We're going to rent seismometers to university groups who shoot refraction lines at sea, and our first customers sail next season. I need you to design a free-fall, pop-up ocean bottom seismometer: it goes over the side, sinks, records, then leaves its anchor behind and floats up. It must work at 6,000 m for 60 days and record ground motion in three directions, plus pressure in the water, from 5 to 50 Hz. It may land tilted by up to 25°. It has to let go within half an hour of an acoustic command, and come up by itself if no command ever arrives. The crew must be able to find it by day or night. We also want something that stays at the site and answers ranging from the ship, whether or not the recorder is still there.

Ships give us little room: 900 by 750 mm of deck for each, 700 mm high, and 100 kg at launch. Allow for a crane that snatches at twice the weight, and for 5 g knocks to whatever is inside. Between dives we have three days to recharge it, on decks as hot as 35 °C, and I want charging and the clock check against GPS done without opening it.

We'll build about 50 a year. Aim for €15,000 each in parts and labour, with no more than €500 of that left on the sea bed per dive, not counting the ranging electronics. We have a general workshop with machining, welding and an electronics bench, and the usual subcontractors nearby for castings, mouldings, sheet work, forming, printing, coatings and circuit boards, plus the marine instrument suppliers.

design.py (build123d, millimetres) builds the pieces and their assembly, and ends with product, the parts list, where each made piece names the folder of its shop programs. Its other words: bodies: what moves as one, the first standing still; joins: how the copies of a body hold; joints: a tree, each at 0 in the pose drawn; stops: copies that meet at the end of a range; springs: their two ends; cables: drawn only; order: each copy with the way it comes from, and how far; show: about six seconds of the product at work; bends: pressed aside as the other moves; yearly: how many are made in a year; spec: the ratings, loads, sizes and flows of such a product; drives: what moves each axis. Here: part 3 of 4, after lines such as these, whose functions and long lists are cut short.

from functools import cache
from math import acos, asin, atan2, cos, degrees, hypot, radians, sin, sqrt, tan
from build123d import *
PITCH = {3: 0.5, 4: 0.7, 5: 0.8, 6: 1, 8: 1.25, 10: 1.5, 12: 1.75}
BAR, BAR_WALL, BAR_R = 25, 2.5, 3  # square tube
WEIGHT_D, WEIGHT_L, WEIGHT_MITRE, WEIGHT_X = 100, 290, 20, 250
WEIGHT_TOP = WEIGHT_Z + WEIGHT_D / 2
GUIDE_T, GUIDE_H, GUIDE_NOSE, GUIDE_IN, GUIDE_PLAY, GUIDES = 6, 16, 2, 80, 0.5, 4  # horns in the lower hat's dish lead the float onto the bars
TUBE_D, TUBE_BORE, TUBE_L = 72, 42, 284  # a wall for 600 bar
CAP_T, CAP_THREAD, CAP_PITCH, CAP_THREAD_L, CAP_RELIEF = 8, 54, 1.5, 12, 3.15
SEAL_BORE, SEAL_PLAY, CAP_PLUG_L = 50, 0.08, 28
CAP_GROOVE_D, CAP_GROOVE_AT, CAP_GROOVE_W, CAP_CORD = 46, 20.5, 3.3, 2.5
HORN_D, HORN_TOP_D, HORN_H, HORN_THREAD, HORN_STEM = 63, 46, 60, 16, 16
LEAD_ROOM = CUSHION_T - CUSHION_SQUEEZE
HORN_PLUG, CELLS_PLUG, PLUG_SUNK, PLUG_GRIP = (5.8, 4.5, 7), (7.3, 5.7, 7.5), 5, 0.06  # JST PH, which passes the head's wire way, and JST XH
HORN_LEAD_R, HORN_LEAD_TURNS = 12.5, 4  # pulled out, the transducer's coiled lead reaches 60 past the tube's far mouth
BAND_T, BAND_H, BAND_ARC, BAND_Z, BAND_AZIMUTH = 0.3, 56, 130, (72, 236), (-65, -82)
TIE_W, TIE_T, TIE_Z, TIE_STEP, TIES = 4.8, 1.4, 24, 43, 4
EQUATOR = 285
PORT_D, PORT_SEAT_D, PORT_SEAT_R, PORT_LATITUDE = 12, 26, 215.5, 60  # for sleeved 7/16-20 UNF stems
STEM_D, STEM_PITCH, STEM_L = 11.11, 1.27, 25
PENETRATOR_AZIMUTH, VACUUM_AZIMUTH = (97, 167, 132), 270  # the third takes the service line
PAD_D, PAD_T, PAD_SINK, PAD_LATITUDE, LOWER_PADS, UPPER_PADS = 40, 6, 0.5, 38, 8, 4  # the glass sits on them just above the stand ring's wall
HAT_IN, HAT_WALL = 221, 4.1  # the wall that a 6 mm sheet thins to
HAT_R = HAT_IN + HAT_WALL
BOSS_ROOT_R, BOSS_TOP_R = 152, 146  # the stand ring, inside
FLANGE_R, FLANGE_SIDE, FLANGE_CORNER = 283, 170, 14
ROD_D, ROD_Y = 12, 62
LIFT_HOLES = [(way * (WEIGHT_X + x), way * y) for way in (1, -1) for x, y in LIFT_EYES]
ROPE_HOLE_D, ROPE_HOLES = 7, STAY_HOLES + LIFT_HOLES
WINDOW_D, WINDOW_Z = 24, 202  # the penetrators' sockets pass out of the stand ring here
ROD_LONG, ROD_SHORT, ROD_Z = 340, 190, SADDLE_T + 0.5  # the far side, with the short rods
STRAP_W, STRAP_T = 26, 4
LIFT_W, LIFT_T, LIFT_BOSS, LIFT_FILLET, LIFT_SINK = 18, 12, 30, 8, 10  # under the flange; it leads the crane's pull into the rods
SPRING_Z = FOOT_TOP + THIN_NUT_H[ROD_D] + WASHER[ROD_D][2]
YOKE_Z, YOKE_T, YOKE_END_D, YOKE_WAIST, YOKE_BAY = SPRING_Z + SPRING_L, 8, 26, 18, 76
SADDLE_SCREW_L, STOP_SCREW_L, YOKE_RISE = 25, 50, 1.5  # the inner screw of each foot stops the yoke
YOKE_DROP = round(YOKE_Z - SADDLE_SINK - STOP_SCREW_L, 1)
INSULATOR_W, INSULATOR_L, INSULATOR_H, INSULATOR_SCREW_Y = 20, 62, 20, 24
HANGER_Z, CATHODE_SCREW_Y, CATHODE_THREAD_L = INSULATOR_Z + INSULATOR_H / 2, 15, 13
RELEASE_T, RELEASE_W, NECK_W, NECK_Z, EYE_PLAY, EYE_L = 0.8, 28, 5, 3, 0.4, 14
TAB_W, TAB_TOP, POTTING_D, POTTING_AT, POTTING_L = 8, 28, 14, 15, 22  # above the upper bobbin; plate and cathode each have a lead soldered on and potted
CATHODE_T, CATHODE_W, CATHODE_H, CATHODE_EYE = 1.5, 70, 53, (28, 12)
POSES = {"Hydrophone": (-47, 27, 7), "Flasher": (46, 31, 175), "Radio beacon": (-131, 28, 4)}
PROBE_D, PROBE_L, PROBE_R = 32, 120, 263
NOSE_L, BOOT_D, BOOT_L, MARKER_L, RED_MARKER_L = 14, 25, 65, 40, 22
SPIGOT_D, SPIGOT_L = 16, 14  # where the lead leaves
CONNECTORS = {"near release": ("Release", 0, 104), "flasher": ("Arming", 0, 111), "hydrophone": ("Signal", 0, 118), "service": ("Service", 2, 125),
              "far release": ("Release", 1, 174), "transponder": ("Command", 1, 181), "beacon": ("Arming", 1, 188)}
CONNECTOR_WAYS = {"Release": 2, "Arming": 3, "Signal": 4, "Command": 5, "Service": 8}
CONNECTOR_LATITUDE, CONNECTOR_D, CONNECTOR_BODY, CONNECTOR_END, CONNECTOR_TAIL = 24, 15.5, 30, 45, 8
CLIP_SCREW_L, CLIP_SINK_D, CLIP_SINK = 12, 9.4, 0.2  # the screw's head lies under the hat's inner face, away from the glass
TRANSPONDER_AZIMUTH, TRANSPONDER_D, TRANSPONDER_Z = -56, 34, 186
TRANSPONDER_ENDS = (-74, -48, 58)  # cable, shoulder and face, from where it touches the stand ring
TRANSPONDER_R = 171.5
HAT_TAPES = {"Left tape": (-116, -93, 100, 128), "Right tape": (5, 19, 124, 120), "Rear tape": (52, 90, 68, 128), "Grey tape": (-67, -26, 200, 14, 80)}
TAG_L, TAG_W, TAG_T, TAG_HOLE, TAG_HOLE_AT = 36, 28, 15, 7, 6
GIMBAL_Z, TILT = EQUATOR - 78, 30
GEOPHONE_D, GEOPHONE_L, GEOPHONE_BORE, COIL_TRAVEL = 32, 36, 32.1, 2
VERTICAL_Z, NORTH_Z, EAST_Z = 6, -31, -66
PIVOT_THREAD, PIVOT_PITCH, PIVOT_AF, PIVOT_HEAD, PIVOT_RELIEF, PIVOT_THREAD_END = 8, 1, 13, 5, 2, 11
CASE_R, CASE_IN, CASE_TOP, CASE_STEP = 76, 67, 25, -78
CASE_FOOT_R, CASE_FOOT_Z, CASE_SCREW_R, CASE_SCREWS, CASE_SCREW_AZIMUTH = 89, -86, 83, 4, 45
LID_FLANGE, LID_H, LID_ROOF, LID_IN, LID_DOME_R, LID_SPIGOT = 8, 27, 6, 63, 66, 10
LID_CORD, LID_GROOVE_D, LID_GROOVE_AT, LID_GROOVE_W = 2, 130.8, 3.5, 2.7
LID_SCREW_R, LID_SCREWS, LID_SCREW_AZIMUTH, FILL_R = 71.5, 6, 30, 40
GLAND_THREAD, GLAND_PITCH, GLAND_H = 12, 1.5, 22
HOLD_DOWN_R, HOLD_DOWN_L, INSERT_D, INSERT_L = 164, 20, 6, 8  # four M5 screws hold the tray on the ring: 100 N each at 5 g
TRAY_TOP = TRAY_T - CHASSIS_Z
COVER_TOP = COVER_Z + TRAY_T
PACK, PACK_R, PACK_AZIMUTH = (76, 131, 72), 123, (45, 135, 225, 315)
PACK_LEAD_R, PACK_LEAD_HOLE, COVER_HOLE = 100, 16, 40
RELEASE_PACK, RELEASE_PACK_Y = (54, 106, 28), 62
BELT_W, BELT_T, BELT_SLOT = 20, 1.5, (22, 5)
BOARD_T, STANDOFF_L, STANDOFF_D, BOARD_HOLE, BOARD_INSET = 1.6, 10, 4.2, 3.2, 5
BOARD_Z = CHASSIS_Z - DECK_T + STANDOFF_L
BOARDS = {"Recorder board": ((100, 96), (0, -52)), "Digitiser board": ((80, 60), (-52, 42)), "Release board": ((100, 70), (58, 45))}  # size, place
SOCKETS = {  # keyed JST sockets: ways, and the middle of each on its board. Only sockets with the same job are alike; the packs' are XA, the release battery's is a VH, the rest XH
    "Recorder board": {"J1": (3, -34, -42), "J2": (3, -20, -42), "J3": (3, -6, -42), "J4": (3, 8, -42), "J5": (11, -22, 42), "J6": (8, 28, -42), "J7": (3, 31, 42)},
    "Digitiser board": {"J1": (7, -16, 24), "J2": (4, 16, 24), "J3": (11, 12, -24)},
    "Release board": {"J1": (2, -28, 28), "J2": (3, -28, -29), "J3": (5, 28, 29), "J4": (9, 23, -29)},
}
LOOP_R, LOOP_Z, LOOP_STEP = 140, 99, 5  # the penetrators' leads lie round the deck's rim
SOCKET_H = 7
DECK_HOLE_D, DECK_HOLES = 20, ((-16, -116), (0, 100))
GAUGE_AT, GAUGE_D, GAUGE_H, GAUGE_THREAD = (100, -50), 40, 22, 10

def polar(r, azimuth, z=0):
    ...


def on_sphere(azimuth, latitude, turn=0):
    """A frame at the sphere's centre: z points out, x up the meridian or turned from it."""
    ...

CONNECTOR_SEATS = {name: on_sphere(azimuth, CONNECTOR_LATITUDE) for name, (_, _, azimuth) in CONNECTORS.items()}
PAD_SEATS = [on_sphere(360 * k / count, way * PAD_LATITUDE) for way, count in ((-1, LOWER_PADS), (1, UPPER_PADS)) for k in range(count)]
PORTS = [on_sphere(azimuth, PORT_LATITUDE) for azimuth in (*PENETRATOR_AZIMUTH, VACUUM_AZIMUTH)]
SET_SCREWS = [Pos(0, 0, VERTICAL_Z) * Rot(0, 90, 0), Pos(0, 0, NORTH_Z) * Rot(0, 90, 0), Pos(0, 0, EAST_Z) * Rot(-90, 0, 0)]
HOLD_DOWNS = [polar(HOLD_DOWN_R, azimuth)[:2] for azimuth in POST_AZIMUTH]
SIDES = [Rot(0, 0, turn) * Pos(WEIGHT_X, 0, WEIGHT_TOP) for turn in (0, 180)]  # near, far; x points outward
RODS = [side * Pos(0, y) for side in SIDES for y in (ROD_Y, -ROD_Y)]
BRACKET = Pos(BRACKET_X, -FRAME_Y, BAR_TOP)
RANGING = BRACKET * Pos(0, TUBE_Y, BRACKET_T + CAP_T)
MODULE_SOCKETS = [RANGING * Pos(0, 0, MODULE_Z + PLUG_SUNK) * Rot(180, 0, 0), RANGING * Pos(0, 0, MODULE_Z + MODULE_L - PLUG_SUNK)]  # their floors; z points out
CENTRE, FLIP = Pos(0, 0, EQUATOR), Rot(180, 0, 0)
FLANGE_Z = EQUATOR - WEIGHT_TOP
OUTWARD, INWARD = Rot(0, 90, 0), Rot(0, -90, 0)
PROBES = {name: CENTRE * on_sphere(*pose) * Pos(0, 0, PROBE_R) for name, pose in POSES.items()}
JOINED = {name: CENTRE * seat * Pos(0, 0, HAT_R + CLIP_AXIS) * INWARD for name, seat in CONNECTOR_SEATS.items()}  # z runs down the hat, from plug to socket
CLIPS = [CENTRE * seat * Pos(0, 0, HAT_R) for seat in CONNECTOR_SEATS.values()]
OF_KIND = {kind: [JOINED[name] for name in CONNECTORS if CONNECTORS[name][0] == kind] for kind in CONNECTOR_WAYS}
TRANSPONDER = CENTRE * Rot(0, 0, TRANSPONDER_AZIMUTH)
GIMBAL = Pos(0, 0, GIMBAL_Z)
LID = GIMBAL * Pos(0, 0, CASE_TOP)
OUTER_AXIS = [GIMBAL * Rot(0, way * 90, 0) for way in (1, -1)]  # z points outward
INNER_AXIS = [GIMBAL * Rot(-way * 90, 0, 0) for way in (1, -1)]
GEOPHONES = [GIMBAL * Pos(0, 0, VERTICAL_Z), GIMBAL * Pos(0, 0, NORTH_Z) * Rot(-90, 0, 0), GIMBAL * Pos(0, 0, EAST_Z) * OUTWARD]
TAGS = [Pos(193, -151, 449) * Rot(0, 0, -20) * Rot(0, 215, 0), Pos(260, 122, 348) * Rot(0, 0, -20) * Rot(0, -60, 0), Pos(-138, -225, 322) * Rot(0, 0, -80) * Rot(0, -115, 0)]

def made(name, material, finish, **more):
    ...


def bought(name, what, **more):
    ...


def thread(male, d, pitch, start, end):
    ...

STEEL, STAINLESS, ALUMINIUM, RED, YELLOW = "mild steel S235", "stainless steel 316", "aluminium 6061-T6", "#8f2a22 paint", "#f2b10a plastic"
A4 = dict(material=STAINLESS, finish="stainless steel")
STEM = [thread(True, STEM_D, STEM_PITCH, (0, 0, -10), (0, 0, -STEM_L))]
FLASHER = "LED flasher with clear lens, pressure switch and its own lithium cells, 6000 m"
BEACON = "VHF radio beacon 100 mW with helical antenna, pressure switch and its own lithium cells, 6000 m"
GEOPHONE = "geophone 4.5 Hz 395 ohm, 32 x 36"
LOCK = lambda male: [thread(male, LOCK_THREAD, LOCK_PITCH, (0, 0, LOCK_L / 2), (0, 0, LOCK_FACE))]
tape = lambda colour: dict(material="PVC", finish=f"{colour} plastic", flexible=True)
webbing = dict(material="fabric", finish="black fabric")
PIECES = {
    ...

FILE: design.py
    **made("Release plate", STAINLESS, "grey paint", flexible=True), **made("Cathode", STAINLESS, "stainless steel"), **made("Bobbin", "phenolic laminate", "#5a3a22 plastic"),
    **made("Lug sleeve", STAINLESS, "stainless steel"), **made("Hanger sleeve", STAINLESS, "stainless steel"),
    **made("Crosspiece", "PA12", "#f0d020 plastic"), **made("Instrument rest", "PA12", "black plastic"), **made("Tag", "HDPE", "#f1ecd9 plastic"),
    **made("Sensor seat", ALUMINIUM, "anodised aluminium"), **made("Oil case", ALUMINIUM, "anodised aluminium"), **made("Case lid", ALUMINIUM, "anodised aluminium"),
    **made("Gimbal ring", ALUMINIUM, "aluminium"), **made("Cradle", "brass C360", "brass"),
    **made("Pivot plug", "stainless steel 303", "stainless steel", threads=[thread(True, PIVOT_THREAD, PIVOT_PITCH, (0, 0, PIVOT_RELIEF), (0, 0, PIVOT_THREAD_END))]),
    **made("Battery tray", "ABS", "white plastic"), **made("Pack frame", "ABS", "white plastic"), **made("Battery cover", "ABS", "white plastic"), **made("Deck", "aluminium 5052-H32", "aluminium"),
    **made("Chassis ring", "ABS", "white plastic"), **made("Deck pad", "foam", "grey foam"), **made("Chassis post", ALUMINIUM, "aluminium"),
    **made("Recorder board", "FR4", "green"), **made("Digitiser board", "FR4", "green"), **made("Release board", "FR4", "green"),
    **bought("Corner guard", "slit EPDM sponge hose 50 x 32, 290 long", material="rubber EPDM", finish="#1c1e22 rubber", grams=120),
    **bought("Guard tape", "white PVC tape", **tape("#e4e8dc")),
    **bought("Cable tie", "cable tie 4.8 x 370", material="PA6", finish="#27b58a plastic", flexible=True),

    **bought("Cap seal", f"ORING {CAP_GROOVE_D}x{CAP_CORD}", material="rubber NBR"), **bought("Lid seal", f"ORING 130x{LID_CORD}", material="rubber NBR"),
    **bought("Ranging transducer", "moulded acoustic transducer 13 kHz, 6000 m, with face seal and a coiled lead of 340 mm", finish="black rubber", grams=260,
             threads=[thread(True, HORN_THREAD, CAP_PITCH, (0, 0, 0), (0, 0, -HORN_STEM))]),
    **bought("Ranging battery", "alkaline battery pack 18 V 2.8 Ah with a lead of 80 mm", finish="black plastic", grams=310),
    **bought("Ranging module", "potted ranging transponder module 18 V with two sockets", finish="green plastic", grams=110),
    **bought("Ranging battery plug", "JST XH plug, 2 ways", material="PA6", finish="white plastic"),
    **bought("Transducer plug", "JST PH plug, 2 ways", material="PA6", finish="white plastic"),
    **bought("Hydrophone", "hydrophone with preamplifier 3.3 V, 6000 m", finish="#d9dad6 plastic", grams=170),
    **bought("Flasher", FLASHER, finish="#d5d0cc plastic", grams=203), **bought("Flasher lens", FLASHER, material="PC", finish="clear", grams=7),
    **bought("Radio beacon", BEACON, finish="#8d8a80 plastic", grams=210), **bought("Beacon antenna", BEACON, finish="black rubber", grams=35),
    **bought("Transponder", "acoustic command transponder 14.4 V, 6000 m", finish="black rubber", grams=330),
    **bought("Nose cap", "vinyl end cap 32", material="PVC", finish="#6f7275 plastic"),
    **bought("Cable boot", "adhesive heat-shrink cable boot", material="rubber CR", finish="black rubber"),
    **bought("Yellow marker tape", "yellow PVC tape", **tape("#f0d020")), **bought("Red marker tape", "red PVC tape", **tape("#e0182c")),
    **bought("Rod tape", "yellow PVC tape, narrow", **tape("#e3c718")), **bought("Crosspiece tape", "yellow PVC tape, 25 wide", **tape("#f0d020")),
    **bought("Transponder wrap", "blue waterproof cloth tape", **tape("#17508f")),
    **{name: {"bought": f"blue waterproof cloth tape, {name.lower()}", **tape("#143f74")} for name in HAT_TAPES if name != "Grey tape"},
    **bought("Grey tape", "grey waterproof cloth tape", **tape("#8b96a0")),
    **bought("Lashing", "polyester twine 2 mm", material="fabric", finish="#e0a070 fabric", flexible=True),
    **bought("Connector clip", "snap-in pipe clip 20 with M4 nut trap", material="PA6", finish="black plastic"),
    **{f"{kind} socket": {"bought": f"wet-mate in-line socket, {ways} ways, 6000 m, moulded on its lead", "finish": "black rubber", "grams": 12, "threads": LOCK(True)} for kind, ways in CONNECTOR_WAYS.items()},
    **{f"{kind} plug": {"bought": f"wet-mate {'dummy' if kind == 'Service' else 'in-line'} plug with locking sleeve, {ways} ways, 6000 m", "finish": "black rubber", "grams": 16, "threads": LOCK(False)}
       for kind, ways in CONNECTOR_WAYS.items()},
    **bought("Potting", "polyurethane cable potting compound, 3 ml", material="rubber", finish="black rubber"),
    **bought("Cathode potting", "polyurethane cable potting compound, 3 ml, for the cathode", material="rubber", finish="black rubber"),
    **bought("Nut cap", "nut cap M8", material="LDPE", finish="#e3b512 plastic"),
    **bought("Lower hemisphere", "borosilicate glass hemisphere 432 x 14, 6700 m", material="glass", finish="clear", grams=8600),
    **bought("Upper hemisphere", "borosilicate glass hemisphere 432 x 14 with four ports, 6700 m", material="glass", finish="clear", grams=8600),
    **bought("Butyl strip", "butyl sealing strip 20 x 1.2", material="rubber", finish="grey rubber"), **bought("Seam tape", "black PVC tape 50", **tape("black")),
    **bought("Seat bed", "elastic polyurethane adhesive, 35 ml", material="rubber", finish="white rubber"),
    **bought("Ring bed", "elastic polyurethane adhesive, 80 ml", material="rubber", finish="white rubber"),
    **bought("Stem sleeve", "PTFE sleeve 11.2 x 11.9 x 13", material="PTFE", finish="white plastic"),
    **bought("Damping oil", "silicone oil 300000 cSt, 1 litre", material="silicone", finish="clear"),
    **bought("Penetrator", "titanium 8-way penetrator 7/16-20 with face seal and moulded leads, 0.4 m outside and 1 m inside", finish="black rubber", grams=55, threads=STEM),
    **bought("Vacuum port", "titanium vacuum port 7/16-20 with face seal", finish="stainless steel", grams=30, threads=STEM),
    **bought("Port nut", "nylon-faced nut 7/16-20", material="PA6", finish="white plastic", threads=[thread(False, STEM_D, STEM_PITCH, (0, 0, 0), (0, 0, 6))]),
    **bought("Vertical geophone", f"vertical {GEOPHONE}", finish="zinc steel", grams=130), **bought("Vertical geophone coil", f"vertical {GEOPHONE}", finish="copper", grams=19),
    **bought("Horizontal geophone", f"horizontal {GEOPHONE}", finish="zinc steel", grams=130), **bought("Horizontal geophone coil", f"horizontal {GEOPHONE}", finish="copper", grams=19),
    **bought("Bearing inner ring", "BEARING 624"), **bought("Bearing outer ring", "BEARING 624"),
    **bought("Battery pack", "lithium-ion battery pack 7.2 V 28 Ah with protection and thermistor", finish="#2f62b5 plastic", grams=1450),
    **bought("Release battery", "lithium primary battery pack 14.4 V 6 Ah with protection and thermistor", finish="#2f62b5 plastic", grams=260),
    **bought("Desiccant", "silica gel pouch 50 g", material="fabric", finish="white fabric", grams=50),
    **bought("Battery strap", "hook-and-loop strap 20 x 500", **webbing), **bought("Release battery strap", "hook-and-loop strap 20 x 350", **webbing),
    **bought("Desiccant strap", "hook-and-loop strap 20 x 250", **webbing),
    **bought("Gap pad", "thermal gap pad 60 x 30 x 8, 3 W/mK, self-adhesive acrylic elastomer, 30 Shore 00", material="rubber", finish="grey rubber", grams=42),
    **bought("Grommet", "rubber grommet 20 x 3", material="rubber EPDM", finish="black rubber"),
    **bought("Vacuum gauge", "aneroid dial gauge 40, 0 to 1.1 bar absolute", finish="stainless steel", grams=60, threads=[thread(True, GAUGE_THREAD, PITCH[GAUGE_THREAD], (0, 0, 0), (0, 0, -12))]),
    **bought("Wire gland", "GLAND M12"), **bought("Filling washer", "NYLON M6"), **bought("Sealing washer", "NYLON M8"), **bought("Board standoff", f"STANDOFF M3x{STANDOFF_L}"),
    **bought("Ring insert", f"INSERT M5x{INSERT_L}"),
    **{name: {"bought": what, **A4} for name, what in {
        "U-bolt nut": "ISO7040 M8", "Bobbin washer": "large washer ISO 7093-1 M6", "Bobbin bolt": "ISO4017 M6x25", "Bobbin nut": "ISO7040 M6", "Flange bolt": "ISO4017 M8x25", "Flange washer": "ISO7089 M8",
        "Flange nut": "ISO7040 M8", "Saddle screw": f"ISO10642 M4x{SADDLE_SCREW_L}", "Saddle nut": "ISO10511 M4", "Long rod": f"ROD M12x{ROD_LONG}", "Short rod": f"ROD M12x{ROD_SHORT}",
        "Lock nut": "ISO4035 M12", "Rod nut": "ISO4032 M12", "Top nut": "ISO7040 M12", "Insulator screw": "ISO4762 M5x25", "Cathode screw": "ISO4762 M4x12",
        "Stop screw": f"ISO10642 M4x{STOP_SCREW_L}", "Spring seat": "ISO7089 M12", "Cocking nut": "ISO7040 M12", "Hanger bolt": "ISO4017 M6x35",
        "Case screw": "ISO4762 M5x16", "Lid screw": "ISO4762 M4x16", "Filling screw": "ISO4762 M6x8", "Pivot washer": "ISO7089 M8", "Geophone set screw": "ISO4026 M4x8",
        "Clip screw": f"ISO10642 M4x{CLIP_SCREW_L}", "Clip nut": "ISO10511 M4", "Tray screw": f"ISO4762 M5x{HOLD_DOWN_L}", "Tray washer": "large washer ISO 7093-1 M5",
        "Post stud": "ROD M5x25", "Post screw": "ISO4762 M5x16", "Board screw": "ISO7045 M3x6", "Gauge nut": "ISO4035 M10"}.items()},
}


def copies(name, *numbers):
    return [f"{name}-{k}" for k in numbers]


def first(name, count):
    return copies(name, *range(1, count + 1))


def point(place, x=0, y=0, z=0):
    return [round(v, 2) + 0 for v in (place * Pos(x, y, z)).position]


def heading(place, x=0, y=0, z=1):
    return [round(v, 4) + 0 for v in (place * Pos(x, y, z)).position - place.position]


# ---------------------------------------------------------------- ropes and cables

def cable(d, finish, points, body="float", start=None, end=None, first_on=None):
    """A rope or lead through points. first_on: (body, count) for points that ride on another body."""
    spots = [Vector(*p) for p in points]
    ways = [(spots[min(k + 1, len(spots) - 1)] - spots[max(k - 1, 0)]).normalized() for k in range(len(spots))]
    ways[0], ways[-1] = Vector(*start) if start else ways[0], Vector(*end) if end else ways[-1]
    on = [first_on[0] if first_on and k < first_on[1] else body for k in range(len(spots))]
    return {"d": d, "finish": finish, "through": [[b, [round(v, 1) for v in p], [round(v, 3) for v in w]] for b, p, w in zip(on, spots, ways)]}


def beside(points, gap):
    """The same way over the hat, a little to one side."""
    spots = [Vector(*p) for p in points]
    across = lambda k: (spots[min(k + 1, len(spots) - 1)] - spots[max(k - 1, 0)]).cross(spots[k] - Vector(0, 0, EQUATOR)).normalized()
    return [tuple(p + across(k) * gap) for k, p in enumerate(spots)]


def hank(pose, start, turns, way):
    """A coil round an instrument's rest: flat where it passes under the instrument, heaped at its sides."""
    points = []
    for k in range(round(turns * 10) + 1):
        angle, turn = radians(start + way * 36 * k), k / 10
        wide, high = 24 + 7 * cos(2.4 * turn), 13.5 + 2 * sin(2.9 * turn)
        heap = 8 + (5 + 5.5 * turn) * cos(angle) ** 2
        points.append(point(CENTRE * on_sphere(pose[0] + wide * cos(angle), pose[1] - 5.5 + high * sin(angle)), z=HAT_R + heap))
    return points


def wound(place, radius, length, turns):
    """Turns of rope about the z axis of a place."""
    steps = round(turns * 6)
    return [point(place, *polar(radius, 60 * k, length * (k / steps - 0.5))) for k in range(steps + 1)]


def along(a, b):
    return Plane(origin=(Vector(*a) + Vector(*b)) / 2, z_dir=Vector(*b) - Vector(*a)).location


def inside(*points, turn=0):
    return [point(CENTRE * Rot(0, 0, turn), *p) for p in points]


def socket(board, ref, rise=0):
    (x, y), (_, a, b) = BOARDS[board][1], SOCKETS[board][ref]
    return (x + a, y + b, BOARD_Z + BOARD_T + SOCKET_H + rise)


def plugged(board, ref):
    return [socket(board, ref, 14), socket(board, ref)]


def on_hat(*spots):
    """Points over the dome, each by its azimuth, latitude and height above the hat."""
    return [point(CENTRE * on_sphere(azimuth, latitude), z=HAT_R + rise) for azimuth, latitude, rise in spots]


def round_axis(*spots):
    """Points by radius, azimuth and height above the equator."""
    return [point(CENTRE, *polar(*spot)) for spot in spots]


def through_window(azimuth, y, z):
    """From outside the stand ring to the head of the penetrator behind it."""
    return inside((BOSS_ROOT_R + 14, y, WINDOW_Z + z - 2), (BOSS_ROOT_R, y, WINDOW_Z + z), (BOSS_ROOT_R - 12, y, WINDOW_Z + z), (125.5, y, WINDOW_Z + z - 4), turn=azimuth)


ROPE, LEAD, CORD, WHIPPING, TWINE = "#f2f0ea fabric", "black rubber", "#e8c4b4 fabric", "#f0d020 plastic", "#dba880 fabric"
DOWNWARD, UPWARD = (0, 0, -1), (0, 0, 1)

# Ways of the ropes over the hat
TETHER_START = [(138, -161, 477), (107, -143, 503), (76, -133, 530)]
HYDROPHONE_COIL = [(49, -133, 539), (37, -159, 525), (43, -187, 502), (56, -209, 471), (51, -203, 423), (48, -219, 391), (20, -230, 365), (-14, -225, 361),
    (-17, -212, 378), (16, -207, 386), (62, -204, 373), (105, -191, 361), (137, -171, 356), (167, -142, 358), (190, -107, 358), (210, -67, 353), (218, -28, 358),
    (213, -11, 382), (198, -17, 411), (178, -42, 428), (165, -77, 429), (153, -112, 422), (130, -141, 418), (110, -171, 415), (80, -186, 414), (48, -201, 405),
    (13, -209, 400), (-19, -215, 386), (-44, -222, 358), (-59, -224, 321), (-46, -232, 298), (-10, -237, 297), (40, -228, 296), (86, -215, 296), (120, -197, 301),
    (144, -177, 313), (171, -153, 309), (190, -127, 316), (204, -107, 337), (218, -78, 343), (230, -37, 337), (231, -7, 355), (220, -1, 389), (202, -19, 423),
    (180, -48, 440), (163, -84, 441), (153, -123, 435), (126, -142, 424), (99, -162, 422), (69, -170, 428), (38, -177, 431), (6, -189, 420), (-28, -201, 398),
    (-59, -210, 365), (-75, -215, 325), (-52, -232, 313), (-9, -236, 315), (42, -230, 316), (88, -217, 313), (121, -199, 321), (144, -174, 334), (170, -147, 339),
    (191, -123, 357), (208, -87, 367), (218, -55, 368), (216, -38, 387), (201, -44, 411), (184, -68, 423), (171, -98, 423), (154, -123, 416), (127, -147, 415),
    (110, -169, 400), (85, -183, 398), (51, -188, 408), (12, -196, 408), (-22, -205, 390), (-45, -215, 356), (-49, -222, 327), (-20, -227, 322), (21, -226, 327),
    (59, -221, 326), (92, -210, 324), (124, -198, 329), (153, -178, 312), (183, -159, 299), (213, -160, 295)]
TETHER_END = [(228, -134, 294), (241, -101, 294), (261, -82, 297), (264, -46, 297), (263, -13, 299)]
LEAD_START = [(118, -112, 534), (94, -105, 542), (65, -104, 541)]
LEAD_LOOP = [(250, -164, 275), (281, -153, 268), (302, -131, 275), (300, -113, 296), (276, -99, 316), (238, -69, 313), (227, -81, 351), (213, -76, 397),
    (191, -50, 443)]
BRIDLE_LEGS = [
    [(-29, -74, 542), (-15, -40, 546), (-10, -1, 552), (8, 31, 556), (44, 67, 555), (88, 75, 553), (114, 72, 543)],
    [(-24, -81, 542), (-14, -41, 542), (-6, -4, 546), (19, 11, 556), (54, 12, 566), (105, -46, 582), (113, -63, 563), (109, -86, 544)],
    [(-12, -109, 556), (-28, -126, 553), (-63, -100, 551), (-91, -93, 554), (-89, -117, 548), (-84, -129, 536)],
    [(-34, -84, 543), (-61, -87, 544), (-88, -54, 545), (-96, 4, 554), (-95, 59, 561), (-91, 91, 546), (-80, 85, 547)],
]
GUYS = [
    [(-76, -139, 525), (-66, -154, 475), (-35, -195, 435), (-1, -233, 387), (15, -244, 324), (43, -276, 299), (54, -287, 289)],
    [(-94, -129, 521), (-89, -160, 483), (-83, -209, 432), (-96, -228, 358), (-92, -270, 293)],
    [(116, -95, 536), (153, -120, 500), (184, -107, 421), (215, -107, 359), (233, -94, 301), (252, -111, 293)],
    [(124, 66, 540), (160, 58, 509), (195, 37, 462), (229, 46, 406), (265, 59, 344), (275, 81, 293)],
]
GUYS += [  # to the far lifting strap
    [BRIDLE_LEGS[3][-1], *round_axis((159, 138, 241), (168, 143, 185), (200, 149, 127), (232, 154, 65))],
    [BRIDLE_LEGS[2][-1], *round_axis((160, -132, 232), (166, -143, 188), (200, -153, 140), (240, -160, 72))],
]
FLANGE_UNDER = [HAT_WALL + (LIFT_T if hole in LIFT_HOLES else 0) for hole in ROPE_HOLES]
BRIDLE_KNOT = Pos(-27, -90, 546) * Rot(75, 0, 15)
BRIDLE_TAIL = [(-20, -112, 552), (-15, -150, 545), (-8, -205, 526), (-2, -266, 503)]
BOOTS = {name: [point(PROBES[name], PROBE_L / 2 + x) for x in (SPIGOT_L, BOOT_L - 10, BOOT_L)] for name in ("Hydrophone", "Flasher")}
FLASHER_HANK, BEACON_HANK = hank(POSES["Flasher"], -18, 4.25, 1), hank(POSES["Radio beacon"], 160, 4.0, 1)
TAG_CORDS = [[(168, -180, 470), (162, -160, 494), (160, -140, 503), (178, -140, 484)], [(250, 77, 462), (256, 98, 450), (259, 108, 410)], [(-125, -222, 452), (-128, -236, 410), (-130, -236, 365)]]
TETHER_TAIL = [(268, -10, 303), (280, -8, 296), (287, -7, 286), (283, -6, 276), (274, -6, 274)]
KNOT_TAIL = [(-92, -131, 524), (-100, -135, 537), (-107, -135, 555), (-110, -135, 563)]
BEACON_TIE_TAIL = [(-143, -178, 474), (-150, -209, 465)]
HYDROPHONE_STAY = [(180, -184, 372), (214, -132, 340), (240, -80, 316), (WEIGHT_X - 4, -ROD_Y - 6, 312)]
PLAITS = [((-78, -138, 532), (-76, -150, 508)), ((-94, -129, 532), (-95, -141, 512)), ((122, -93, 540), (160, -104, 506)), ((124, 66, 544), (150, 63, 528)),
          ((-112, 58, 541), (-93, 92, 541)), ((-88, 97, 541), (-52, 121, 541))]  # the ropes' ends are chained back on themselves under the bridle's knots
COIL_TIES = [[(-37, -173, 454), (-15, -174, 446), (7, -171, 440)], [(62, -250, 303), (80, -232, 308), (97, -214, 324)], [(200, -40, 432), (222, -52, 442), (WEIGHT_X - 9, -ROD_Y, 450)]]
TUBE_TWINE = [  # azimuth and height on the ranging tube; how the strands spread; their number
    ([(30, 232), (-10, 220), (-45, 212), (-80, 210), (-115, 211), (-155, 214), (-195, 222), (-215, 230)], 1, 3),
    ([(30, 236), (0, 224), (-40, 194), (-72, 162), (-110, 126), (-150, 118), (-190, 130), (-215, 146)], 2, 4),
    ([(-215, 210), (-170, 192), (-135, 172), (-105, 153), (-50, 140), (-10, 134), (25, 132)], 1, 1),
]
BAR_TWINE = [polar(BAR / 2 + (6.5 if k % 2 else 2), 45 * k, 84 + 0.4 * k) for k in range(25)]  # three turns on the end bar, beside the bracket

ROPES = [
    *[cable(11, ROPE, leg) for leg in BRIDLE_LEGS],
    *[cable(7, ROPE, wound(along(leg[-2], leg[-1]) * Pos(0, 0, 2), 8, 22, 3)) for leg in BRIDLE_LEGS],
    cable(17, "#e8203a plastic", wound(BRIDLE_KNOT, 15, 34, 3)),
    cable(16, WHIPPING, BRIDLE_TAIL),
    cable(17, WHIPPING, [(-19, -56, 544), (-14, -38, 545), (-10, -20, 547)]),
    *[cable(5, ROPE, [*[p for p in guy if p[2] > EQUATOR + 25], (0.985 * x, 0.985 * y, EQUATOR + 19), (x, y, EQUATOR + HAT_WALL + 2), (x, y, EQUATOR - under - 14)], end=DOWNWARD)
      for guy, (x, y), under in zip(GUYS, ROPE_HOLES, FLANGE_UNDER)],
    *[cable(5, ROPE, wound(Pos(x, y, EQUATOR + z), 4.5, 10, 2.5)) for (x, y), under in zip(ROPE_HOLES, FLANGE_UNDER) for z in (HAT_WALL + 8, -under - 8)],  # a stopper knot on each side
    *[cable(5, ROPE, wound(rod * Pos(0, 0, FLANGE_Z + HAT_WALL + STRAP_T + 10), 13.2, 6, 1.5)) for rod in RODS[:2]],  # the tethers are made fast round the top nuts
    cable(6, ROPE, wound(Pos(*TETHER_END[-1]) * Pos(0, 4, 5) * Rot(90, 0, 0), 6, 16, 2.5)),
    cable(5, ROPE, TETHER_TAIL),
    cable(5, ROPE, KNOT_TAIL), cable(6, WHIPPING, KNOT_TAIL[-2:]),
    cable(3, ROPE, [*wound(PROBES["Radio beacon"] * OUTWARD * Pos(0, 0, PROBE_L / 2 + 5), BOOT_D / 2 + 1.6, 4, 1.5), *BEACON_TIE_TAIL]),
    *[cable(1.5, TWINE, tie) for tie in (HYDROPHONE_STAY, *COIL_TIES)],
    *[cable(5, ROPE, wound(along(a, b), 5, (Vector(*b) - Vector(*a)).length, 4)) for a, b in PLAITS],
    cable(14, WHIPPING, BRIDLE_LEGS[3][:2]),
    cable(6, ROPE, TETHER_START + HYDROPHONE_COIL + TETHER_END),
    *[cable(9, WHIPPING, HYDROPHONE_COIL[k:k + 2]) for k in (0, 14, 23, 29, 39, 77, 80, 84)],
    cable(6, ROPE, beside(FLASHER_HANK, 5)),
    cable(6, ROPE, beside(BEACON_HANK, 5)),
    *[cable(4, CORD, cord + [point(tag, TAG_HOLE_AT, 0, z) for z in (-TAG_T / 2 - 12, -TAG_T / 2, TAG_T / 2)], end=heading(tag)) for cord, tag in zip(TAG_CORDS, TAGS)],
    *[cable(2, TWINE, [point(RANGING, *polar(TUBE_D / 2 + 2.5, a, z + 2.5 * k * lean)) for a, z in way], body="anchor") for way, lean, strands in TUBE_TWINE for k in range(strands)],
    cable(3, WHIPPING, [point(BRACKET, x, y, z - BAR / 2) for y, z, x in BAR_TWINE], body="anchor"),
]

# Supply rails
#   7.2 V, 55 mA: four lithium-ion packs, each by its own lead, fuse and diode, to the recorder board (J1 to J4), and by the link (J5) to the digitiser.
#   3.3 V digital, 45 mA: the recorder board's regulator, for its controller, 50 ppb oscillator, pressure sensor and card.
#   3.3 V analogue, 10 mA: the digitiser's own filtered regulator, for the converters and the hydrophone.
#   14.4 V, 0.9 A for 20 minutes: the release battery to the release board (J1), which feeds the transponder (1 mA listening) and two 0.6 A burn sources.
#   Charge, 9.5 V, 2.1 A: service socket to the recorder board (J6), where each pack has a charger of its own: 0.5 A to 8.4 V, then off. It reads the pack's
#     thermistor over the lead's third core, and stops under 0 C, over 45 C, or if that core is open or shorted. Meanwhile the recorder runs from this rail.
# Sensors and loads
#   Three geophones: twisted pairs across the gimbal, through the potted gland, to the digitiser (J1).
#   First penetrator: hydrophone to the digitiser (J2); near plate, its cathode and the flasher to the release board (J3).
#   Second penetrator: far plate, its cathode, beacon and transponder to the release board (J4). Plates and cathodes lie at ground until the burn.
#   Third penetrator: the service line, to the recorder board (J6). With the sphere closed it charges the packs, starts and stops the recorder,
#     gives its pulse against GPS, reads the vacuum, and by the recorder's J7 and the release board's J2 sets and reads the release timer.
#   Flasher and beacon run on their own cells and pressure switches; their leads only hold them off on deck. The ranging transponder is self-contained.
#   There are no motors, brakes or stop button.
# Most leads of several cores are drawn as one
STEM_END = [point(CENTRE * port, z=PORT_SEAT_R - STEM_L) for port in PORTS[:-1]]
GLAND_FOOT = CASE_TOP + LID_H - 8
GIMBAL_WIRES = [  # the last two points lie under the gland
    [(6, 0, 27), (9, 2, 33), (20, 4, 36), (26, -6, 36), (14, -12, 33), (3, -4, 35), (0, -1.5, GLAND_FOOT)],
    [(6, 21, NORTH_Z), (8, 27, NORTH_Z + 1), (20, 22, NORTH_Z + 9), (28, 12, -6), (28, 12, 22), (24, 16, 34), (10, 18, 38), (2, 7, 36), (1.3, 0.8, GLAND_FOOT)],
    [(21, 0, EAST_Z + 6), (27, -1, EAST_Z + 9), (28, -10, -38), (28, -12, -6), (27, -14, 22), (16, -22, 34), (-6, -18, 38), (-6, -4, 35), (-1.3, 0.8, GLAND_FOOT)],
]
PACK_WAYS = [[(80, 72, 48), (92, 6, 54), (76, -70, 58), (16, -112, 62)], [(-92, 10, 52), (-72, -50, 62), (-46, -90, 64)], [(-38, -106, 46)], [(78, -74, 42), (30, -106, 46), (2, -114, 54)]]
PACK_SPOTS = [1.5, 4.5, -1.5, -4.5]  # where each pack's lead passes the grommet
PACK_SOCKETS = ["J3", "J2", "J1", "J4"]
HOLE_X, HOLE_Y = DECK_HOLES[0]
SIGNAL_Y = DECK_HOLES[1][1]


PACK_CORES = [(-2.5, 2, "red plastic"), (0, 1.2, "white plastic"), (2.5, 2, "black plastic")]  # plus, thermistor and minus: place on the plug, diameter, colour
RELEASE_CORES = [(-2, 2, "red plastic"), (2, 2, "black plastic")]


def pack_lead(points, cores):
    """The cores of a pack's lead, each ending on its pin of a socket."""
    return [cable(d, colour, [(x + pin, y, z + (0.8 * pin if 0 < k < len(points) - 1 else 0)) for k, (x, y, z) in enumerate(points)], start=UPWARD, end=DOWNWARD)
            for pin, d, colour in cores]


def coiled(socket, plug, radius, turns, reach):
    """Both cores of a lead in the ranging tube: from its plug, round the bore of a cushion, to a place on the axis that far from the module."""
    steps, low, high = 8 * turns, PLUG_SUNK + 2.5, PLUG_SUNK + LEAD_ROOM - 4
    for way, colour in ((1, "red plastic"), (-1, "black plastic")):
        coil = [polar(radius + 0.7 * way, 45 * k, low + (high - low) * k / steps) for k in range(steps + 1)]
        lead_out = [(0, way, plug[2]), (0.3 * radius, way - 4, plug[2] + 3)]
        lead_in = [(0.5 * radius, 6 + 0.7 * way, high + 0.5), (1, way + 1, high + 1.5), *[(0, way, PLUG_SUNK + z) for z in sorted({LEAD_ROOM, reach})]]
        yield cable(1.2, colour, [point(socket, *p) for p in lead_out + coil + lead_in], body="anchor", start=heading(socket), end=heading(socket))


def from_stem(k, spot, lane, sweep, board, ref):
    """A lead from a penetrator's stem, laid round the deck so that it is plugged in while the upper glass is held aside."""
    azimuth, way = PENETRATOR_AZIMUTH[k], 1 if sweep > 0 else -1
    r, z = LOOP_R + LOOP_STEP * (lane % 2), LOOP_Z + LOOP_STEP * (lane // 2)
    start = Vector(*STEM_END[k]) + Vector(*polar(spot, azimuth + 90))
    loop = [(r, azimuth + turn, z) for turn in range(50 * way, sweep + way, 20 * way)]
    over = [(86, azimuth + 2 * spot, 150), (98, azimuth + 14 * way, 134), (128, azimuth + 30 * way, 118), *loop, (122, loop[-1][1] + 20 * way, 130)]
    return cable(4, LEAD, [tuple(start), *round_axis(*over), *inside(socket(board, ref, 28), *plugged(board, ref))], start=heading(PORTS[k], z=-1), end=DOWNWARD)


def pigtail(name):
    """From a penetrator through its window, down the hat and up into its socket: long enough to be fed through the raised hat."""
    _, k, azimuth = CONNECTORS[name]
    window, rank = PENETRATOR_AZIMUTH[k], sorted(a for _, n, a in CONNECTORS.values() if n == k).index(azimuth)
    y, down = 4.5 * (1 - rank), window + 1 - 1.5 * rank
    bight = on_hat((down, 36, 4), (down, 24, 3), (down, 13 - rank, 3), (down + (azimuth - down) / 4, 8 - rank, 6), (azimuth - (azimuth - down) / 4, 7.5 - rank, 15))
    return cable(4, LEAD, [*through_window(window, y, 0)[::-1], *inside((178, y, 178), turn=window), *bight, *[point(JOINED[name], z=CONNECTOR_END + z) for z in (10, 0)]],
                 end=heading(JOINED[name], z=-1))


def into_plug(name, y=0):
    return [point(JOINED[name], 0, y, -CONNECTOR_END - z) for z in (14, 0)]


def release_leads(name, side, body, turn, way, edge):
    """The plate's and the cathode's core: under the flange, round its edge at an azimuth, and up the hat to their plug."""
    plug, ends = CONNECTORS[name][2], [Pos(x, 0, HANGER_Z + POTTING_AT + POTTING_L) for x in (RELEASE_T / 2, -INSULATOR_W - CATHODE_T / 2)]
    rim = (FLANGE_R + FLANGE_SIDE / 2) / (cos(radians(edge)) + sin(radians(edge)))
    for gap, end in zip((1.6, -1.6), ends):
        under = [(236 + 3 * gap, 5, -36), (231, 15, -24), (232, (15 + edge) / 2, -17), (rim - 14, edge - 3, -12), (rim + 6, edge, 0), (rim - 10, edge + 2, 12), (236, edge + 4, 26)]
        up = turn + way * (edge + 6)
        yield cable(3, LEAD, [*[point(side * end, z=rise) for rise in (0, 10)], *round_axis(*[(r, turn + way * a + gap / 2, z + gap) for r, a, z in under]),
                              *on_hat((up + gap / 2, 20, 5), ((2 * up + plug) / 3, 35 + gap / 2, 8), ((up + 3 * plug) / 4, 42 + gap / 2, 19)), *into_plug(name, gap)],
                    start=UPWARD, end=heading(JOINED[name]), first_on=(body, 2))


LEADS = [
    *coiled(MODULE_SOCKETS[0], CELLS_PLUG, 10, 1, LEAD_ROOM),
    *coiled(MODULE_SOCKETS[1], HORN_PLUG, HORN_LEAD_R, HORN_LEAD_TURNS, LEAD_ROOM + CAP_PLUG_L + CAP_T - HORN_STEM),
    *[cable(1.2, "red plastic", [point(GIMBAL, *p) for p in wire], end=UPWARD, first_on=("cradle", len(wire) - 4)) for wire in GIMBAL_WIRES],
    cable(5, "grey plastic", [point(LID, z=LID_H + GLAND_H), *inside((0, 0, 22), (-3, 22, 54), (-3, SIGNAL_Y - 26, 60), (-3, SIGNAL_Y, 80), (-3, SIGNAL_Y, 102), (-24, 92, 134), (-58, 72, 138), *plugged("Digitiser board", "J1"))], start=UPWARD, end=DOWNWARD),
    *[core for azimuth, way, y, ref in zip(PACK_AZIMUTH, PACK_WAYS, PACK_SPOTS, PACK_SOCKETS)
      for core in pack_lead([*inside((PACK_LEAD_R, 2 * BELT_W, TRAY_TOP + PACK[2]), (PACK_LEAD_R, 2 * BELT_W, 18), turn=azimuth),
                             *inside(*way, (HOLE_X, HOLE_Y + y, 78), (HOLE_X, HOLE_Y + y, 104), ((HOLE_X + socket("Recorder board", ref)[0]) / 2, -106 + y / 2, 134 - y),
                                     *plugged("Recorder board", ref))], PACK_CORES)],
    *pack_lead(inside((34, RELEASE_PACK_Y, COVER_TOP + RELEASE_PACK[2]), (28, 70, 52), (10, 92, 64), (3, SIGNAL_Y, 82), (3, SIGNAL_Y, 104), (14, 88, 134), *plugged("Release board", "J1")), RELEASE_CORES),
    cable(5, "grey plastic", inside(*plugged("Recorder board", "J5")[::-1], (-31, 4, 136), *plugged("Digitiser board", "J3")), start=UPWARD, end=DOWNWARD),
    cable(3, "grey plastic", inside(*plugged("Recorder board", "J7")[::-1], (30, 3, 133), *plugged("Release board", "J2")), start=UPWARD, end=DOWNWARD),
    from_stem(0, -2.2, 0, -290, "Digitiser board", "J2"),
    from_stem(0, 2.2, 1, 270, "Release board", "J3"),
    from_stem(1, 0, 2, 170, "Release board", "J4"),
    from_stem(2, 0, 3, -170, "Recorder board", "J6"),
    *[pigtail(name) for name in CONNECTORS],
    cable(4, LEAD, [*BOOTS["Hydrophone"], *LEAD_START, *beside(HYDROPHONE_COIL, -5), *LEAD_LOOP, *round_axis((172, 0, 176), *[(163, azimuth, 178) for azimuth in range(20, 100, 20)], (172, 102, 172), (182, 114, 162)),
                    *into_plug("hydrophone")], start=heading(PROBES["Hydrophone"], 1, 0, 0), end=heading(JOINED["hydrophone"])),
    cable(4, LEAD, [*BOOTS["Flasher"], (196, 206, 302), (170, 200, 300), *FLASHER_HANK, *on_hat((68, 40, 8), (86, 44, 9), (104, 44, 15)), *into_plug("flasher")],
          start=heading(PROBES["Flasher"], 1, 0, 0), end=heading(JOINED["flasher"])),
    cable(4, LEAD, [*[point(PROBES["Radio beacon"], -PROBE_L / 2 - SPIGOT_L - x) for x in (0, 12)], *on_hat((-137, 6, 36), (-147, 12, 34)), *BEACON_HANK[::-1], *on_hat((-161, 37, 5), (-166, 43, 10)),
                    *into_plug("beacon")], start=heading(PROBES["Radio beacon"], -1, 0, 0), end=heading(JOINED["beacon"])),
    cable(4, LEAD, [point(TRANSPONDER, TRANSPONDER_R, TRANSPONDER_ENDS[0], TRANSPONDER_Z), *round_axis((180, -92, 182), (168, -110, 178), (164, -135, 178), (165, -156, 180), (176, -174, 170)),
                    *into_plug("transponder")], start=heading(TRANSPONDER, 0, -1, 0), end=heading(JOINED["transponder"])),
    *release_leads("near release", SIDES[0], "near yoke", 0, 1, 62),
    *release_leads("far release", SIDES[1], "far yoke", 180, -1, 34),
]

# ---------------------------------------------------------------- what moves, what holds, and the order of assembly

ANCHOR = ["Side bar", "End bar", "Spine bar", "Cross bar", "Weight", "Anchor lug", "Guide horn", "Corner guard", "Guard tape", "Bracket plate", "Bracket post", "U-bolt", "U-bolt nut",
          "Ranging tube", "Ranging cap", "Ranging head", "Cap seal", "Ranging transducer", "Ranging cushion", "Ranging battery", "Ranging module", "Band", "Cable tie",
          "Ranging battery plug", "Transducer plug", "Lug sleeve", "Bobbin", "Bobbin washer", "Bobbin bolt", "Bobbin nut"]  # but for the upper bobbins, which ride on the yokes
ON_YOKE = ["Release yoke", "Release insulator", "Release plate", "Potting", "Cathode", "Cathode potting", "Hanger sleeve", "Hanger bolt"]
YOKE_SCREWS = ["Insulator screw", "Cathode screw"]
SWINGING = ["Pivot washer", "Bearing outer ring", "Gimbal ring", "Cradle", "Geophone set screw", "Vertical geophone", "Vertical geophone coil", "Horizontal geophone", "Horizontal geophone coil"]
COUNTS = {
    "Flange bolt": 4, "Flange washer": 8, "Flange nut": 4, "Nut cap": 4, "Saddle": 4, "Rod foot": 4, "Saddle screw": 4, "Stop screw": 4, "Saddle nut": 8, "Long rod": 2, "Short rod": 2,
    "Lock nut": 4, "Spring seat": 4, "Release spring": 4, "Cocking nut": 4, "Rod nut": 4, "Top nut": 4, "Crosspiece tape": 2, "Flange strap": 2, "Lifting strap": 2, "Rod tape": 2,
    "Cable boot": 2, "Yellow marker tape": 2, "Instrument rest": 3, "Lashing": 6, "Tag": 3, "Hat pad": len(PAD_SEATS),
    **dict.fromkeys(("Connector clip", "Clip screw", "Clip nut"), len(CLIPS)), **dict.fromkeys(("Ring insert", "Tray washer", "Tray screw"), len(HOLD_DOWNS)),
    **{f"{kind} {half}": len(places) for kind, places in OF_KIND.items() for half in ("socket", "plug")},
    "Penetrator": 3, "Stem sleeve": 4, "Port nut": 4, "Case screw": CASE_SCREWS, "Lid screw": LID_SCREWS, "Pivot plug": 2, "Sealing washer": 2, "Bearing inner ring": 2, "Deck pad": 4,
    "Chassis post": 8, "Post stud": 4, "Post screw": 8, "Battery pack": 4, "Battery strap": 4, "Grommet": 2, "Board standoff": 12, "Board screw": 12,
}  # copies on the float, where these aren't one
COILS, YOKES = ["vertical coil", "north coil", "east coil"], ["near yoke", "far yoke"]
GEOPHONE_COPIES = ["Vertical geophone-1", *first("Horizontal geophone", 2)]
COIL_COPIES = ["Vertical geophone coil-1", *first("Horizontal geophone coil", 2)]
BODIES = {
    "anchor": first("Weight", 2),
    "float": [copy for name in PIECES if name not in ANCHOR + ON_YOKE + YOKE_SCREWS + SWINGING for copy in first(name, COUNTS.get(name, 1))],
    **{body: [*[f"{name}-{k}" for name in ON_YOKE], *[copy for name in YOKE_SCREWS for copy in copies(name, 2 * k - 1, 2 * k)],
              *[f"{name}-{k + 2}" for name in ("Bobbin", "Bobbin washer", "Bobbin nut")]] for k, body in enumerate(YOKES, 1)},
    "gimbal ring": ["Gimbal ring-1", *copies("Bearing outer ring", 1, 2), *copies("Pivot plug", 3, 4), *first("Pivot washer", 2), *copies("Bearing inner ring", 3, 4)],
    "cradle": ["Cradle-1", *copies("Bearing outer ring", 3, 4), *GEOPHONE_COPIES, *first("Geophone set screw", 3)],
    **{body: [copy] for body, copy in zip(COILS, COIL_COPIES)},
}

JOINTS = [
    # The two release plates hold the float down; once they part, 68 N of buoyancy takes it off unguided. The slide is its first 400 mm
    {"name": "release", "type": "slide", "on": "anchor", "moves": "float", "at": [0, 0, WEIGHT_TOP], "axis": [0, 0, 1], "range": [0, 400], "comes_out": True, "holds_by": "load"},
    # The cocking nuts press a yoke down to fit its plate, and are then backed clear: the springs alone tension the plate, and hold hat and saddles down
    *[{"name": body, "type": "slide", "on": "float", "moves": body, "at": point(side, z=YOKE_Z), "axis": [0, 0, 1], "range": [-YOKE_DROP, YOKE_RISE], "after": {"release": 400}}
      for body, side in zip(YOKES, SIDES)],
    # The cradle hangs plumb by its weight. Its stop is round, so both tilts together reach 30 degrees, not each at once
    {"name": "outer gimbal", "type": "hinge", "on": "float", "moves": "gimbal ring", "at": [0, 0, GIMBAL_Z], "axis": [1, 0, 0], "range": [-TILT, TILT], "holds_by": "load"},
    {"name": "inner gimbal", "type": "hinge", "on": "gimbal ring", "moves": "cradle", "at": [0, 0, GIMBAL_Z], "axis": [0, 1, 0], "range": [-TILT, TILT], "holds_by": "load"},
    # Each coil hangs on leaf springs inside its bought geophone, and the ground moves it
    *[{"name": body, "type": "slide", "on": "cradle", "moves": body, "at": point(place), "axis": heading(place), "range": [-COIL_TRAVEL, COIL_TRAVEL], "holds_by": "load"} for body, place in zip(COILS, GEOPHONES)],
]
STOPS = [
    *[{"joint": "release", "at": 0, "between": pair} for pair in (["Lower hat-1", "Cross bar-1"], ["Lower hat-1", "Spine bar-1"], ["Saddle-1", "Weight-1"])],
    *[{"joint": joint, "at": end, "between": ["Cradle-1", "Oil case-1"]} for joint in ("outer gimbal", "inner gimbal") for end in (-TILT, TILT)],
    *[{"joint": body, "at": end, "between": [f"Release yoke-{k}", f"{stop}-{2 * k}"]} for k, body in enumerate(YOKES, 1) for end, stop in ((-YOKE_DROP, "Stop screw"), (YOKE_RISE, "Cocking nut"))],
]
SPRINGS = [{"copy": f"Release spring-{k + 1}", "from": ["float", point(rod, z=SPRING_Z)], "to": [YOKES[k // 2], point(rod, z=YOKE_Z)]} for k, rod in enumerate(RODS)]


def half_of(name, half):
    kind = CONNECTORS[name][0]
    return f"{kind} {half}-{[other for other in CONNECTORS if CONNECTORS[other][0] == kind].index(name) + 1}"


PROBE_COPIES = [f"{name}-1" for name in POSES]
MARKERS = [*first("Yellow marker tape", 2), "Red marker tape-1"]
GUARDED = [("Side bar-2", "End bar-1"), ("Side bar-1", "End bar-1"), ("Side bar-1", "End bar-2"), ("Side bar-2", "End bar-2")]
JOINS = [
    # MIG welds of the anchor and the bracket
    *[[side, end, "weld"] for side, end in GUARDED],
    *[["Spine bar-1", other, "weld"] for other in first("End bar", 2) + first("Cross bar", 2)],
    *[[f"Weight-{k}", f"{other}-{k}", "weld"] for k in (1, 2) for other in ("Side bar", "Cross bar", "Anchor lug")],
    *[[horn, bar, "weld"] for horn, bar in zip(first("Guide horn", GUIDES), ("Cross bar-1", "Spine bar-1", "Cross bar-2", "Spine bar-1"))],
    ["Bracket plate-1", "Bracket post-1", "weld"],
    # Each guard is a slit hose that its tapes draw shut on the bars; the slit is left undrawn
    *[[f"Corner guard-{k}", bar, "clamp"] for k, bars in enumerate(GUARDED, 1) for bar in bars],
    *[[f"Guard tape-{k}", f"Corner guard-{(k + 1) // 2}", "glue"] for k in range(1, 9)],
    *[[band, "Ranging tube-1", "glue"] for band in first("Band", 2)],
    *[[tie, other, "tie"] for tie in first("Cable tie", TIES) for other in ("Ranging tube-1", "Bracket post-1")],
    *[[plug, "Ranging module-1", "press"] for plug in ("Ranging battery plug-1", "Transducer plug-1")],  # the plugs' friction locks
    # Nut caps grip by moulded ribs, and the nose cap by stretching; all are drawn smooth and fitted
    ["Hydrophone-1", "Nose cap-1", "press"],
    ["Flasher-1", "Flasher lens-1", "glue"], ["Radio beacon-1", "Beacon antenna-1", "glue"],  # bonded by their maker
    *[[f"Nut cap-{k}", f"Flange nut-{k}", "press"] for k in range(1, 5)],
    *[[f"{piece}-{k}", f"Long rod-{k}", "glue"] for k in (1, 2) for piece in ("Crosspiece tape", "Rod tape")],
    *[[tape, "Crosspiece-1", "glue"] for tape in first("Crosspiece tape", 2)],
    *[[probe, piece, "glue"] for pieces in (first("Cable boot", 2), MARKERS) for probe, piece in zip(PROBE_COPIES, pieces)],
    *[[f"{potting}-{k}", f"{electrode}-{k}", "glue"] for k in (1, 2) for potting, electrode in (("Potting", "Release plate"), ("Cathode potting", "Cathode"))],
    # A connector is pulled out of its clip by hand, and its sleeve is turned clear of its neighbours
    *[[f"Connector clip-{k}", half_of(name, "plug"), "clamp"] for k, name in enumerate(CONNECTORS, 1)],
    *[[twine, piece, "tie"] for k, probe in enumerate(PROBE_COPIES, 1) for twine in copies("Lashing", 2 * k - 1, 2 * k) for piece in (probe, f"Instrument rest-{k}", "Upper hat-1")],
    *[[f"{name}-1", "Upper hat-1", "glue"] for name in ("Transponder wrap", *HAT_TAPES)],
    ["Transponder wrap-1", "Transponder-1", "glue"],
    # A vacuum of 0.3 bar holds the hemispheres together with 4 kN; butyl and tape only seal the seam
    *[[seal, glass, "glue"] for seal in ("Butyl strip-1", "Seam tape-1") for glass in ("Lower hemisphere-1", "Upper hemisphere-1")],
    *[[pad, "Lower hemisphere-1" if k < LOWER_PADS else "Upper hemisphere-1", "glue"] for k, pad in enumerate(first("Hat pad", len(PAD_SEATS)))],
    *[["Seat bed-1", piece, "glue"] for piece in ("Sensor seat-1", "Lower hemisphere-1")],
    *[[f"Bearing outer ring-{k}", "Gimbal ring-1" if k < 3 else "Cradle-1", "press"] for k in range(1, 5)],
    ["Damping oil-1", "Oil case-1", "rests"],
    *[["Ring bed-1", piece, "glue"] for piece in ("Chassis ring-1", "Lower hemisphere-1")],
    ["Pack frame-1", "Battery tray-1", "glue"],
    *[[pad, "Deck-1", "glue"] for pad in (*first("Deck pad", 4), "Gap pad-1")],
    *[[insert, "Chassis ring-1", "press"] for insert in first("Ring insert", len(HOLD_DOWNS))],  # heat-set
    *[[f"Battery strap-{k}", piece, "tie"] for k in range(1, 5) for piece in (f"Battery pack-{k}", "Battery tray-1")],
    *[[f"{name} strap-1", piece, "tie"] for name in ("Release battery", "Desiccant") for piece in (f"{name}-1", "Battery cover-1")],
    *[[standoff, "Deck-1", "press"] for standoff in first("Board standoff", 12)],
]


def put(names, way=None, travel=30):
    names = [names] if isinstance(names, str) else names
    return {"put": names, "from": list(way), "travel": travel} if way else {"put": names}


def laid(names, how="wound"):
    return {"put": [names] if isinstance(names, str) else names, "in_place": how}


def group(name, *steps):
    return {"group": name, "steps": list(steps)}


def leg_steps(k):
    """A saddle with its foot, rod and spring."""
    return group(f"leg {k}", put(f"Saddle-{k}"), put([f"Saddle screw-{k}", f"Stop screw-{k}"], DOWNWARD, 60), put(f"Rod foot-{k}", UPWARD, 60), put(copies("Saddle nut", 2 * k - 1, 2 * k), UPWARD, 40),
                 put(f"Long rod-{k}" if k < 3 else f"Short rod-{k - 2}", UPWARD), *[put(f"{name}-{k}", UPWARD, ROD_LONG) for name in ("Lock nut", "Spring seat", "Release spring")])


def stand_steps(k):
    """Two legs with their yoke."""
    a, b, back = 2 * k - 1, 2 * k, heading(SIDES[k - 1], -1, 0, 0)
    return [leg_steps(a), leg_steps(b), group(f"cathode {k}", put(f"Cathode-{k}"), laid(f"Cathode potting-{k}", "poured")),
            group(f"stand {k}", put(f"Release yoke-{k}"), put(f"Release insulator-{k}", UPWARD), put(copies("Insulator screw", a, b), UPWARD),
                  put(f"@cathode {k}", back), put(copies("Cathode screw", a, b), back),
                  put(f"@leg {a}", DOWNWARD, ROD_LONG), put(f"@leg {b}", DOWNWARD, ROD_LONG), put(copies("Cocking nut", a, b), UPWARD, ROD_LONG),
                  put(copies("Rod nut", a, b), UPWARD, ROD_LONG), put(f"Lifting strap-{k}", UPWARD, ROD_LONG))]


def plate_steps(k):
    """A plate is hung only when the float is seated."""
    out, back = heading(SIDES[k - 1], 1, 0, 0), heading(SIDES[k - 1], -1, 0, 0)
    return [group(f"plate {k}", put(f"Release plate-{k}"), laid(f"Potting-{k}", "poured")), put(f"@plate {k}", out, 40),
            *[put(copy, way, 40 if way is out else 12) for n, sleeve, bolt in ((k + 2, "Hanger sleeve", "Hanger bolt"), (k, "Lug sleeve", "Bobbin bolt"))
              for copy, way in ((f"Bobbin-{n}", out), (f"{sleeve}-{k}", out), (f"Bobbin washer-{n}", out), (f"{bolt}-{k}", out), (f"Bobbin nut-{n}", back))]]


def probe_steps(k, name):
    unit = {"Hydrophone": [put("Hydrophone-1"), put("Nose cap-1", heading(PROBES[name], -1, 0, 0))], "Flasher": [put(["Flasher-1", "Flasher lens-1"])],
            "Radio beacon": [put(["Radio beacon-1", "Beacon antenna-1"])]}[name]
    boot = [put(f"Cable boot-{k}", heading(PROBES[name], 1, 0, 0))] if name in BOOTS else []
    return group(name.lower(), *unit, *boot, laid(MARKERS[k - 1]))


def bearing(k, end):
    return put([f"Bearing inner ring-{k}", f"Bearing outer ring-{k}"], heading(end), 12)


# Ropes and leads have no steps, nor has drawing the vacuum; all plugs go in before the upper glass goes on, and the sockets are fed through the windows as the upper hat comes down
ORDER = [
    group("bracket", put("Bracket plate-1"), put("Bracket post-1", UPWARD)),
    group("ranging cap", put("Ranging cap-1"), laid("Cap seal-1", "opened")),
    group("ranging head", put("Ranging head-1"), laid("Cap seal-2", "opened"), put("Ranging transducer-1", UPWARD)),
    # The head is screwed home while the transducer's lead hangs free through the tube. Both plugs go in outside the far mouth, and the lead coils up as the stack follows
    group("ranging stack", put("Ranging module-1"), put("Ranging cushion-1", DOWNWARD), put("Ranging battery plug-1", DOWNWARD), put("Ranging battery-1", DOWNWARD),
          put("Ranging cushion-2", UPWARD), put("Transducer plug-1", UPWARD)),
    group("ranging transponder", put("Ranging tube-1"), put("@ranging head", UPWARD, 40), put("@ranging stack", DOWNWARD, TUBE_L), put("@ranging cap", DOWNWARD, 40),
          *[put(f"Band-{k}", polar(1, azimuth)) for k, azimuth in enumerate(BAND_AZIMUTH, 1)]),
    # Pivot plugs and set screws go in with thread lock; the plugs slide in their bearings
    group("cradle", put("Cradle-1"), *[bearing(k, end) for k, end in enumerate(INNER_AXIS, 3)],
          *[step for k, (place, screw) in enumerate(zip(GEOPHONES, SET_SCREWS), 1)
            for step in (put([GEOPHONE_COPIES[k - 1], COIL_COPIES[k - 1]], heading(place), 50), put(f"Geophone set screw-{k}", heading(screw), 12))]),
    group("gimbal", put("Gimbal ring-1"), *[bearing(k, end) for k, end in enumerate(OUTER_AXIS, 1)], put("@cradle", UPWARD, 120),
          *[step for k, end in enumerate(INNER_AXIS, 1) for step in (put(f"Pivot washer-{k}", heading(end)), put(f"Pivot plug-{k + 2}", heading(end)))]),
    group("lid", put("Case lid-1"), laid("Lid seal-1", "opened"), put("Wire gland-1", UPWARD)),
    group("sensor", put("Oil case-1"), put("Damping oil-1", UPWARD, 130), put("@gimbal", UPWARD, 130),
          *[step for k, end in enumerate(OUTER_AXIS, 1) for step in (put(f"Sealing washer-{k}", heading(end)), put(f"Pivot plug-{k}", heading(end)))],
          put("@lid", UPWARD), put(first("Lid screw", LID_SCREWS), UPWARD), put("Filling washer-1", UPWARD), put("Filling screw-1", UPWARD)),
    group("deck", put("Deck-1"), put(first("Board standoff", 12), DOWNWARD), put(first("Grommet", 2), UPWARD), put(first("Deck pad", 4), UPWARD), put("Vacuum gauge-1", UPWARD),
          put("Gauge nut-1", DOWNWARD), put("Gap pad-1", UPWARD), put([f"{name}-1" for name in BOARDS], UPWARD), put(first("Board screw", 12), UPWARD)),
    group("cover", put("Battery cover-1"), put(["Release battery-1", "Desiccant-1"], UPWARD), laid(["Release battery strap-1", "Desiccant strap-1"], "tied")),
    group("chassis", put("Battery tray-1"), put("Pack frame-1", UPWARD), put(first("Chassis post", 4), UPWARD), put(first("Post screw", 4), DOWNWARD),
          put(first("Battery pack", 4), UPWARD), laid(first("Battery strap", 4), "tied"), put(first("Post stud", 4), UPWARD), put("@cover", UPWARD),
          put(copies("Chassis post", 5, 6, 7, 8), UPWARD)),
    group("chassis ring", put("Chassis ring-1"), put(first("Ring insert", len(HOLD_DOWNS)), UPWARD)),
    group("upper glass", put("Upper hemisphere-1"),
          *[step for k, (name, port) in enumerate(zip((*first("Penetrator", 3), "Vacuum port-1"), PORTS), 1)
            for step in (put(f"Stem sleeve-{k}", heading(port)), put(name, heading(port)), put(f"Port nut-{k}", heading(port, z=-1)))]),
    group("sphere", put("Lower hemisphere-1"), laid("Seat bed-1", "poured"), put("Sensor seat-1", UPWARD, 220), put("@sensor", UPWARD, 220),
          put(first("Case screw", CASE_SCREWS), UPWARD, 200), laid("Ring bed-1", "poured"), put("@chassis ring", UPWARD, 130),
          put("@chassis", UPWARD, 130), put(first("Tray washer", len(HOLD_DOWNS)), UPWARD, 180), put(first("Tray screw", len(HOLD_DOWNS)), UPWARD, 200),
          put("@deck", UPWARD), put(copies("Post screw", 5, 6, 7, 8), UPWARD), put("@upper glass", UPWARD, 130), laid("Butyl strip-1"), laid("Seam tape-1"),
          *[put(f"Hat pad-{k}", heading(seat)) for k, seat in enumerate(PAD_SEATS, 1)]),
    *[probe_steps(k, name) for k, name in enumerate(POSES, 1)],
    group("upper hat", put("Upper hat-1"),
          *[put(f"{name}-{k}", heading(place, z=way)) for k, place in enumerate(CLIPS, 1) for name, way in (("Connector clip", 1), ("Clip nut", 1), ("Clip screw", -1))],
          put("Transponder-1", heading(TRANSPONDER, 1, 0, 0)), laid([f"{name}-1" for name in ("Transponder wrap", *HAT_TAPES)]),
          *[step for k, (name, place) in enumerate(PROBES.items(), 1)
            for step in (put(f"Instrument rest-{k}", heading(place)), put(f"@{name.lower()}", heading(place)), laid(copies("Lashing", 2 * k - 1, 2 * k), "tied"))]),
    *stand_steps(1), *stand_steps(2),
    *[group(f"{name} connector", put(half_of(name, "socket")), put(half_of(name, "plug"), heading(place, z=-1))) for name, place in JOINED.items()],
    group("float", put("Lower hat-1"), put("@sphere", UPWARD, 240), put("@upper hat", UPWARD, 250),
          put(first("Flange washer", 4), DOWNWARD), put(first("Flange bolt", 4), DOWNWARD), put(copies("Flange washer", 5, 6, 7, 8), UPWARD), put(first("Flange nut", 4), UPWARD),
          put(first("Nut cap", 4), UPWARD), put("@stand 1", DOWNWARD, 200), put("@stand 2", DOWNWARD, 60), put(first("Flange strap", 2), UPWARD, 200),
          put(first("Top nut", 4), UPWARD, 200), laid(first("Rod tape", 2)), put("Crosspiece-1", UPWARD, 40), laid(first("Crosspiece tape", 2)),
          *[put(f"@{name} connector", heading(seat)) for name, seat in CONNECTOR_SEATS.items()],
          *[put(f"Tag-{k}", (tag.position.X, tag.position.Y, 0), 60) for k, tag in enumerate(TAGS, 1)]),
    put("Spine bar-1"), put("End bar-1", (0, -1, 0)), put("End bar-2", (0, 1, 0)), put(first("Cross bar", 2), UPWARD), put("Side bar-1", (1, 0, 0)), put("Side bar-2", (-1, 0, 0)),
    put(first("Weight", 2), UPWARD, 60), put(first("Anchor lug", 2), UPWARD), put(first("Guide horn", GUIDES), UPWARD),
    laid(first("Corner guard", 4), "opened"), laid(first("Guard tape", 8)),
    put("@bracket", UPWARD), put(first("U-bolt", 2), DOWNWARD, 60), put(first("U-bolt nut", 4), UPWARD), put("@ranging transponder", (0, -1, 0), 60), laid(first("Cable tie", TIES), "tied"),
    # The hat lands on the bars, the rod nuts are set so that each saddle just rests on its weight, and the plates are hung. Last, within four hours of the launch, rod nuts and
    # top nuts are run down by FLANGE_DRAW, so that the hat still presses on the bars on the sea bed, and the saddles on the weights. The flange is drawn flat
    put("@float", UPWARD, 400),
    *plate_steps(1), *plate_steps(2),
]
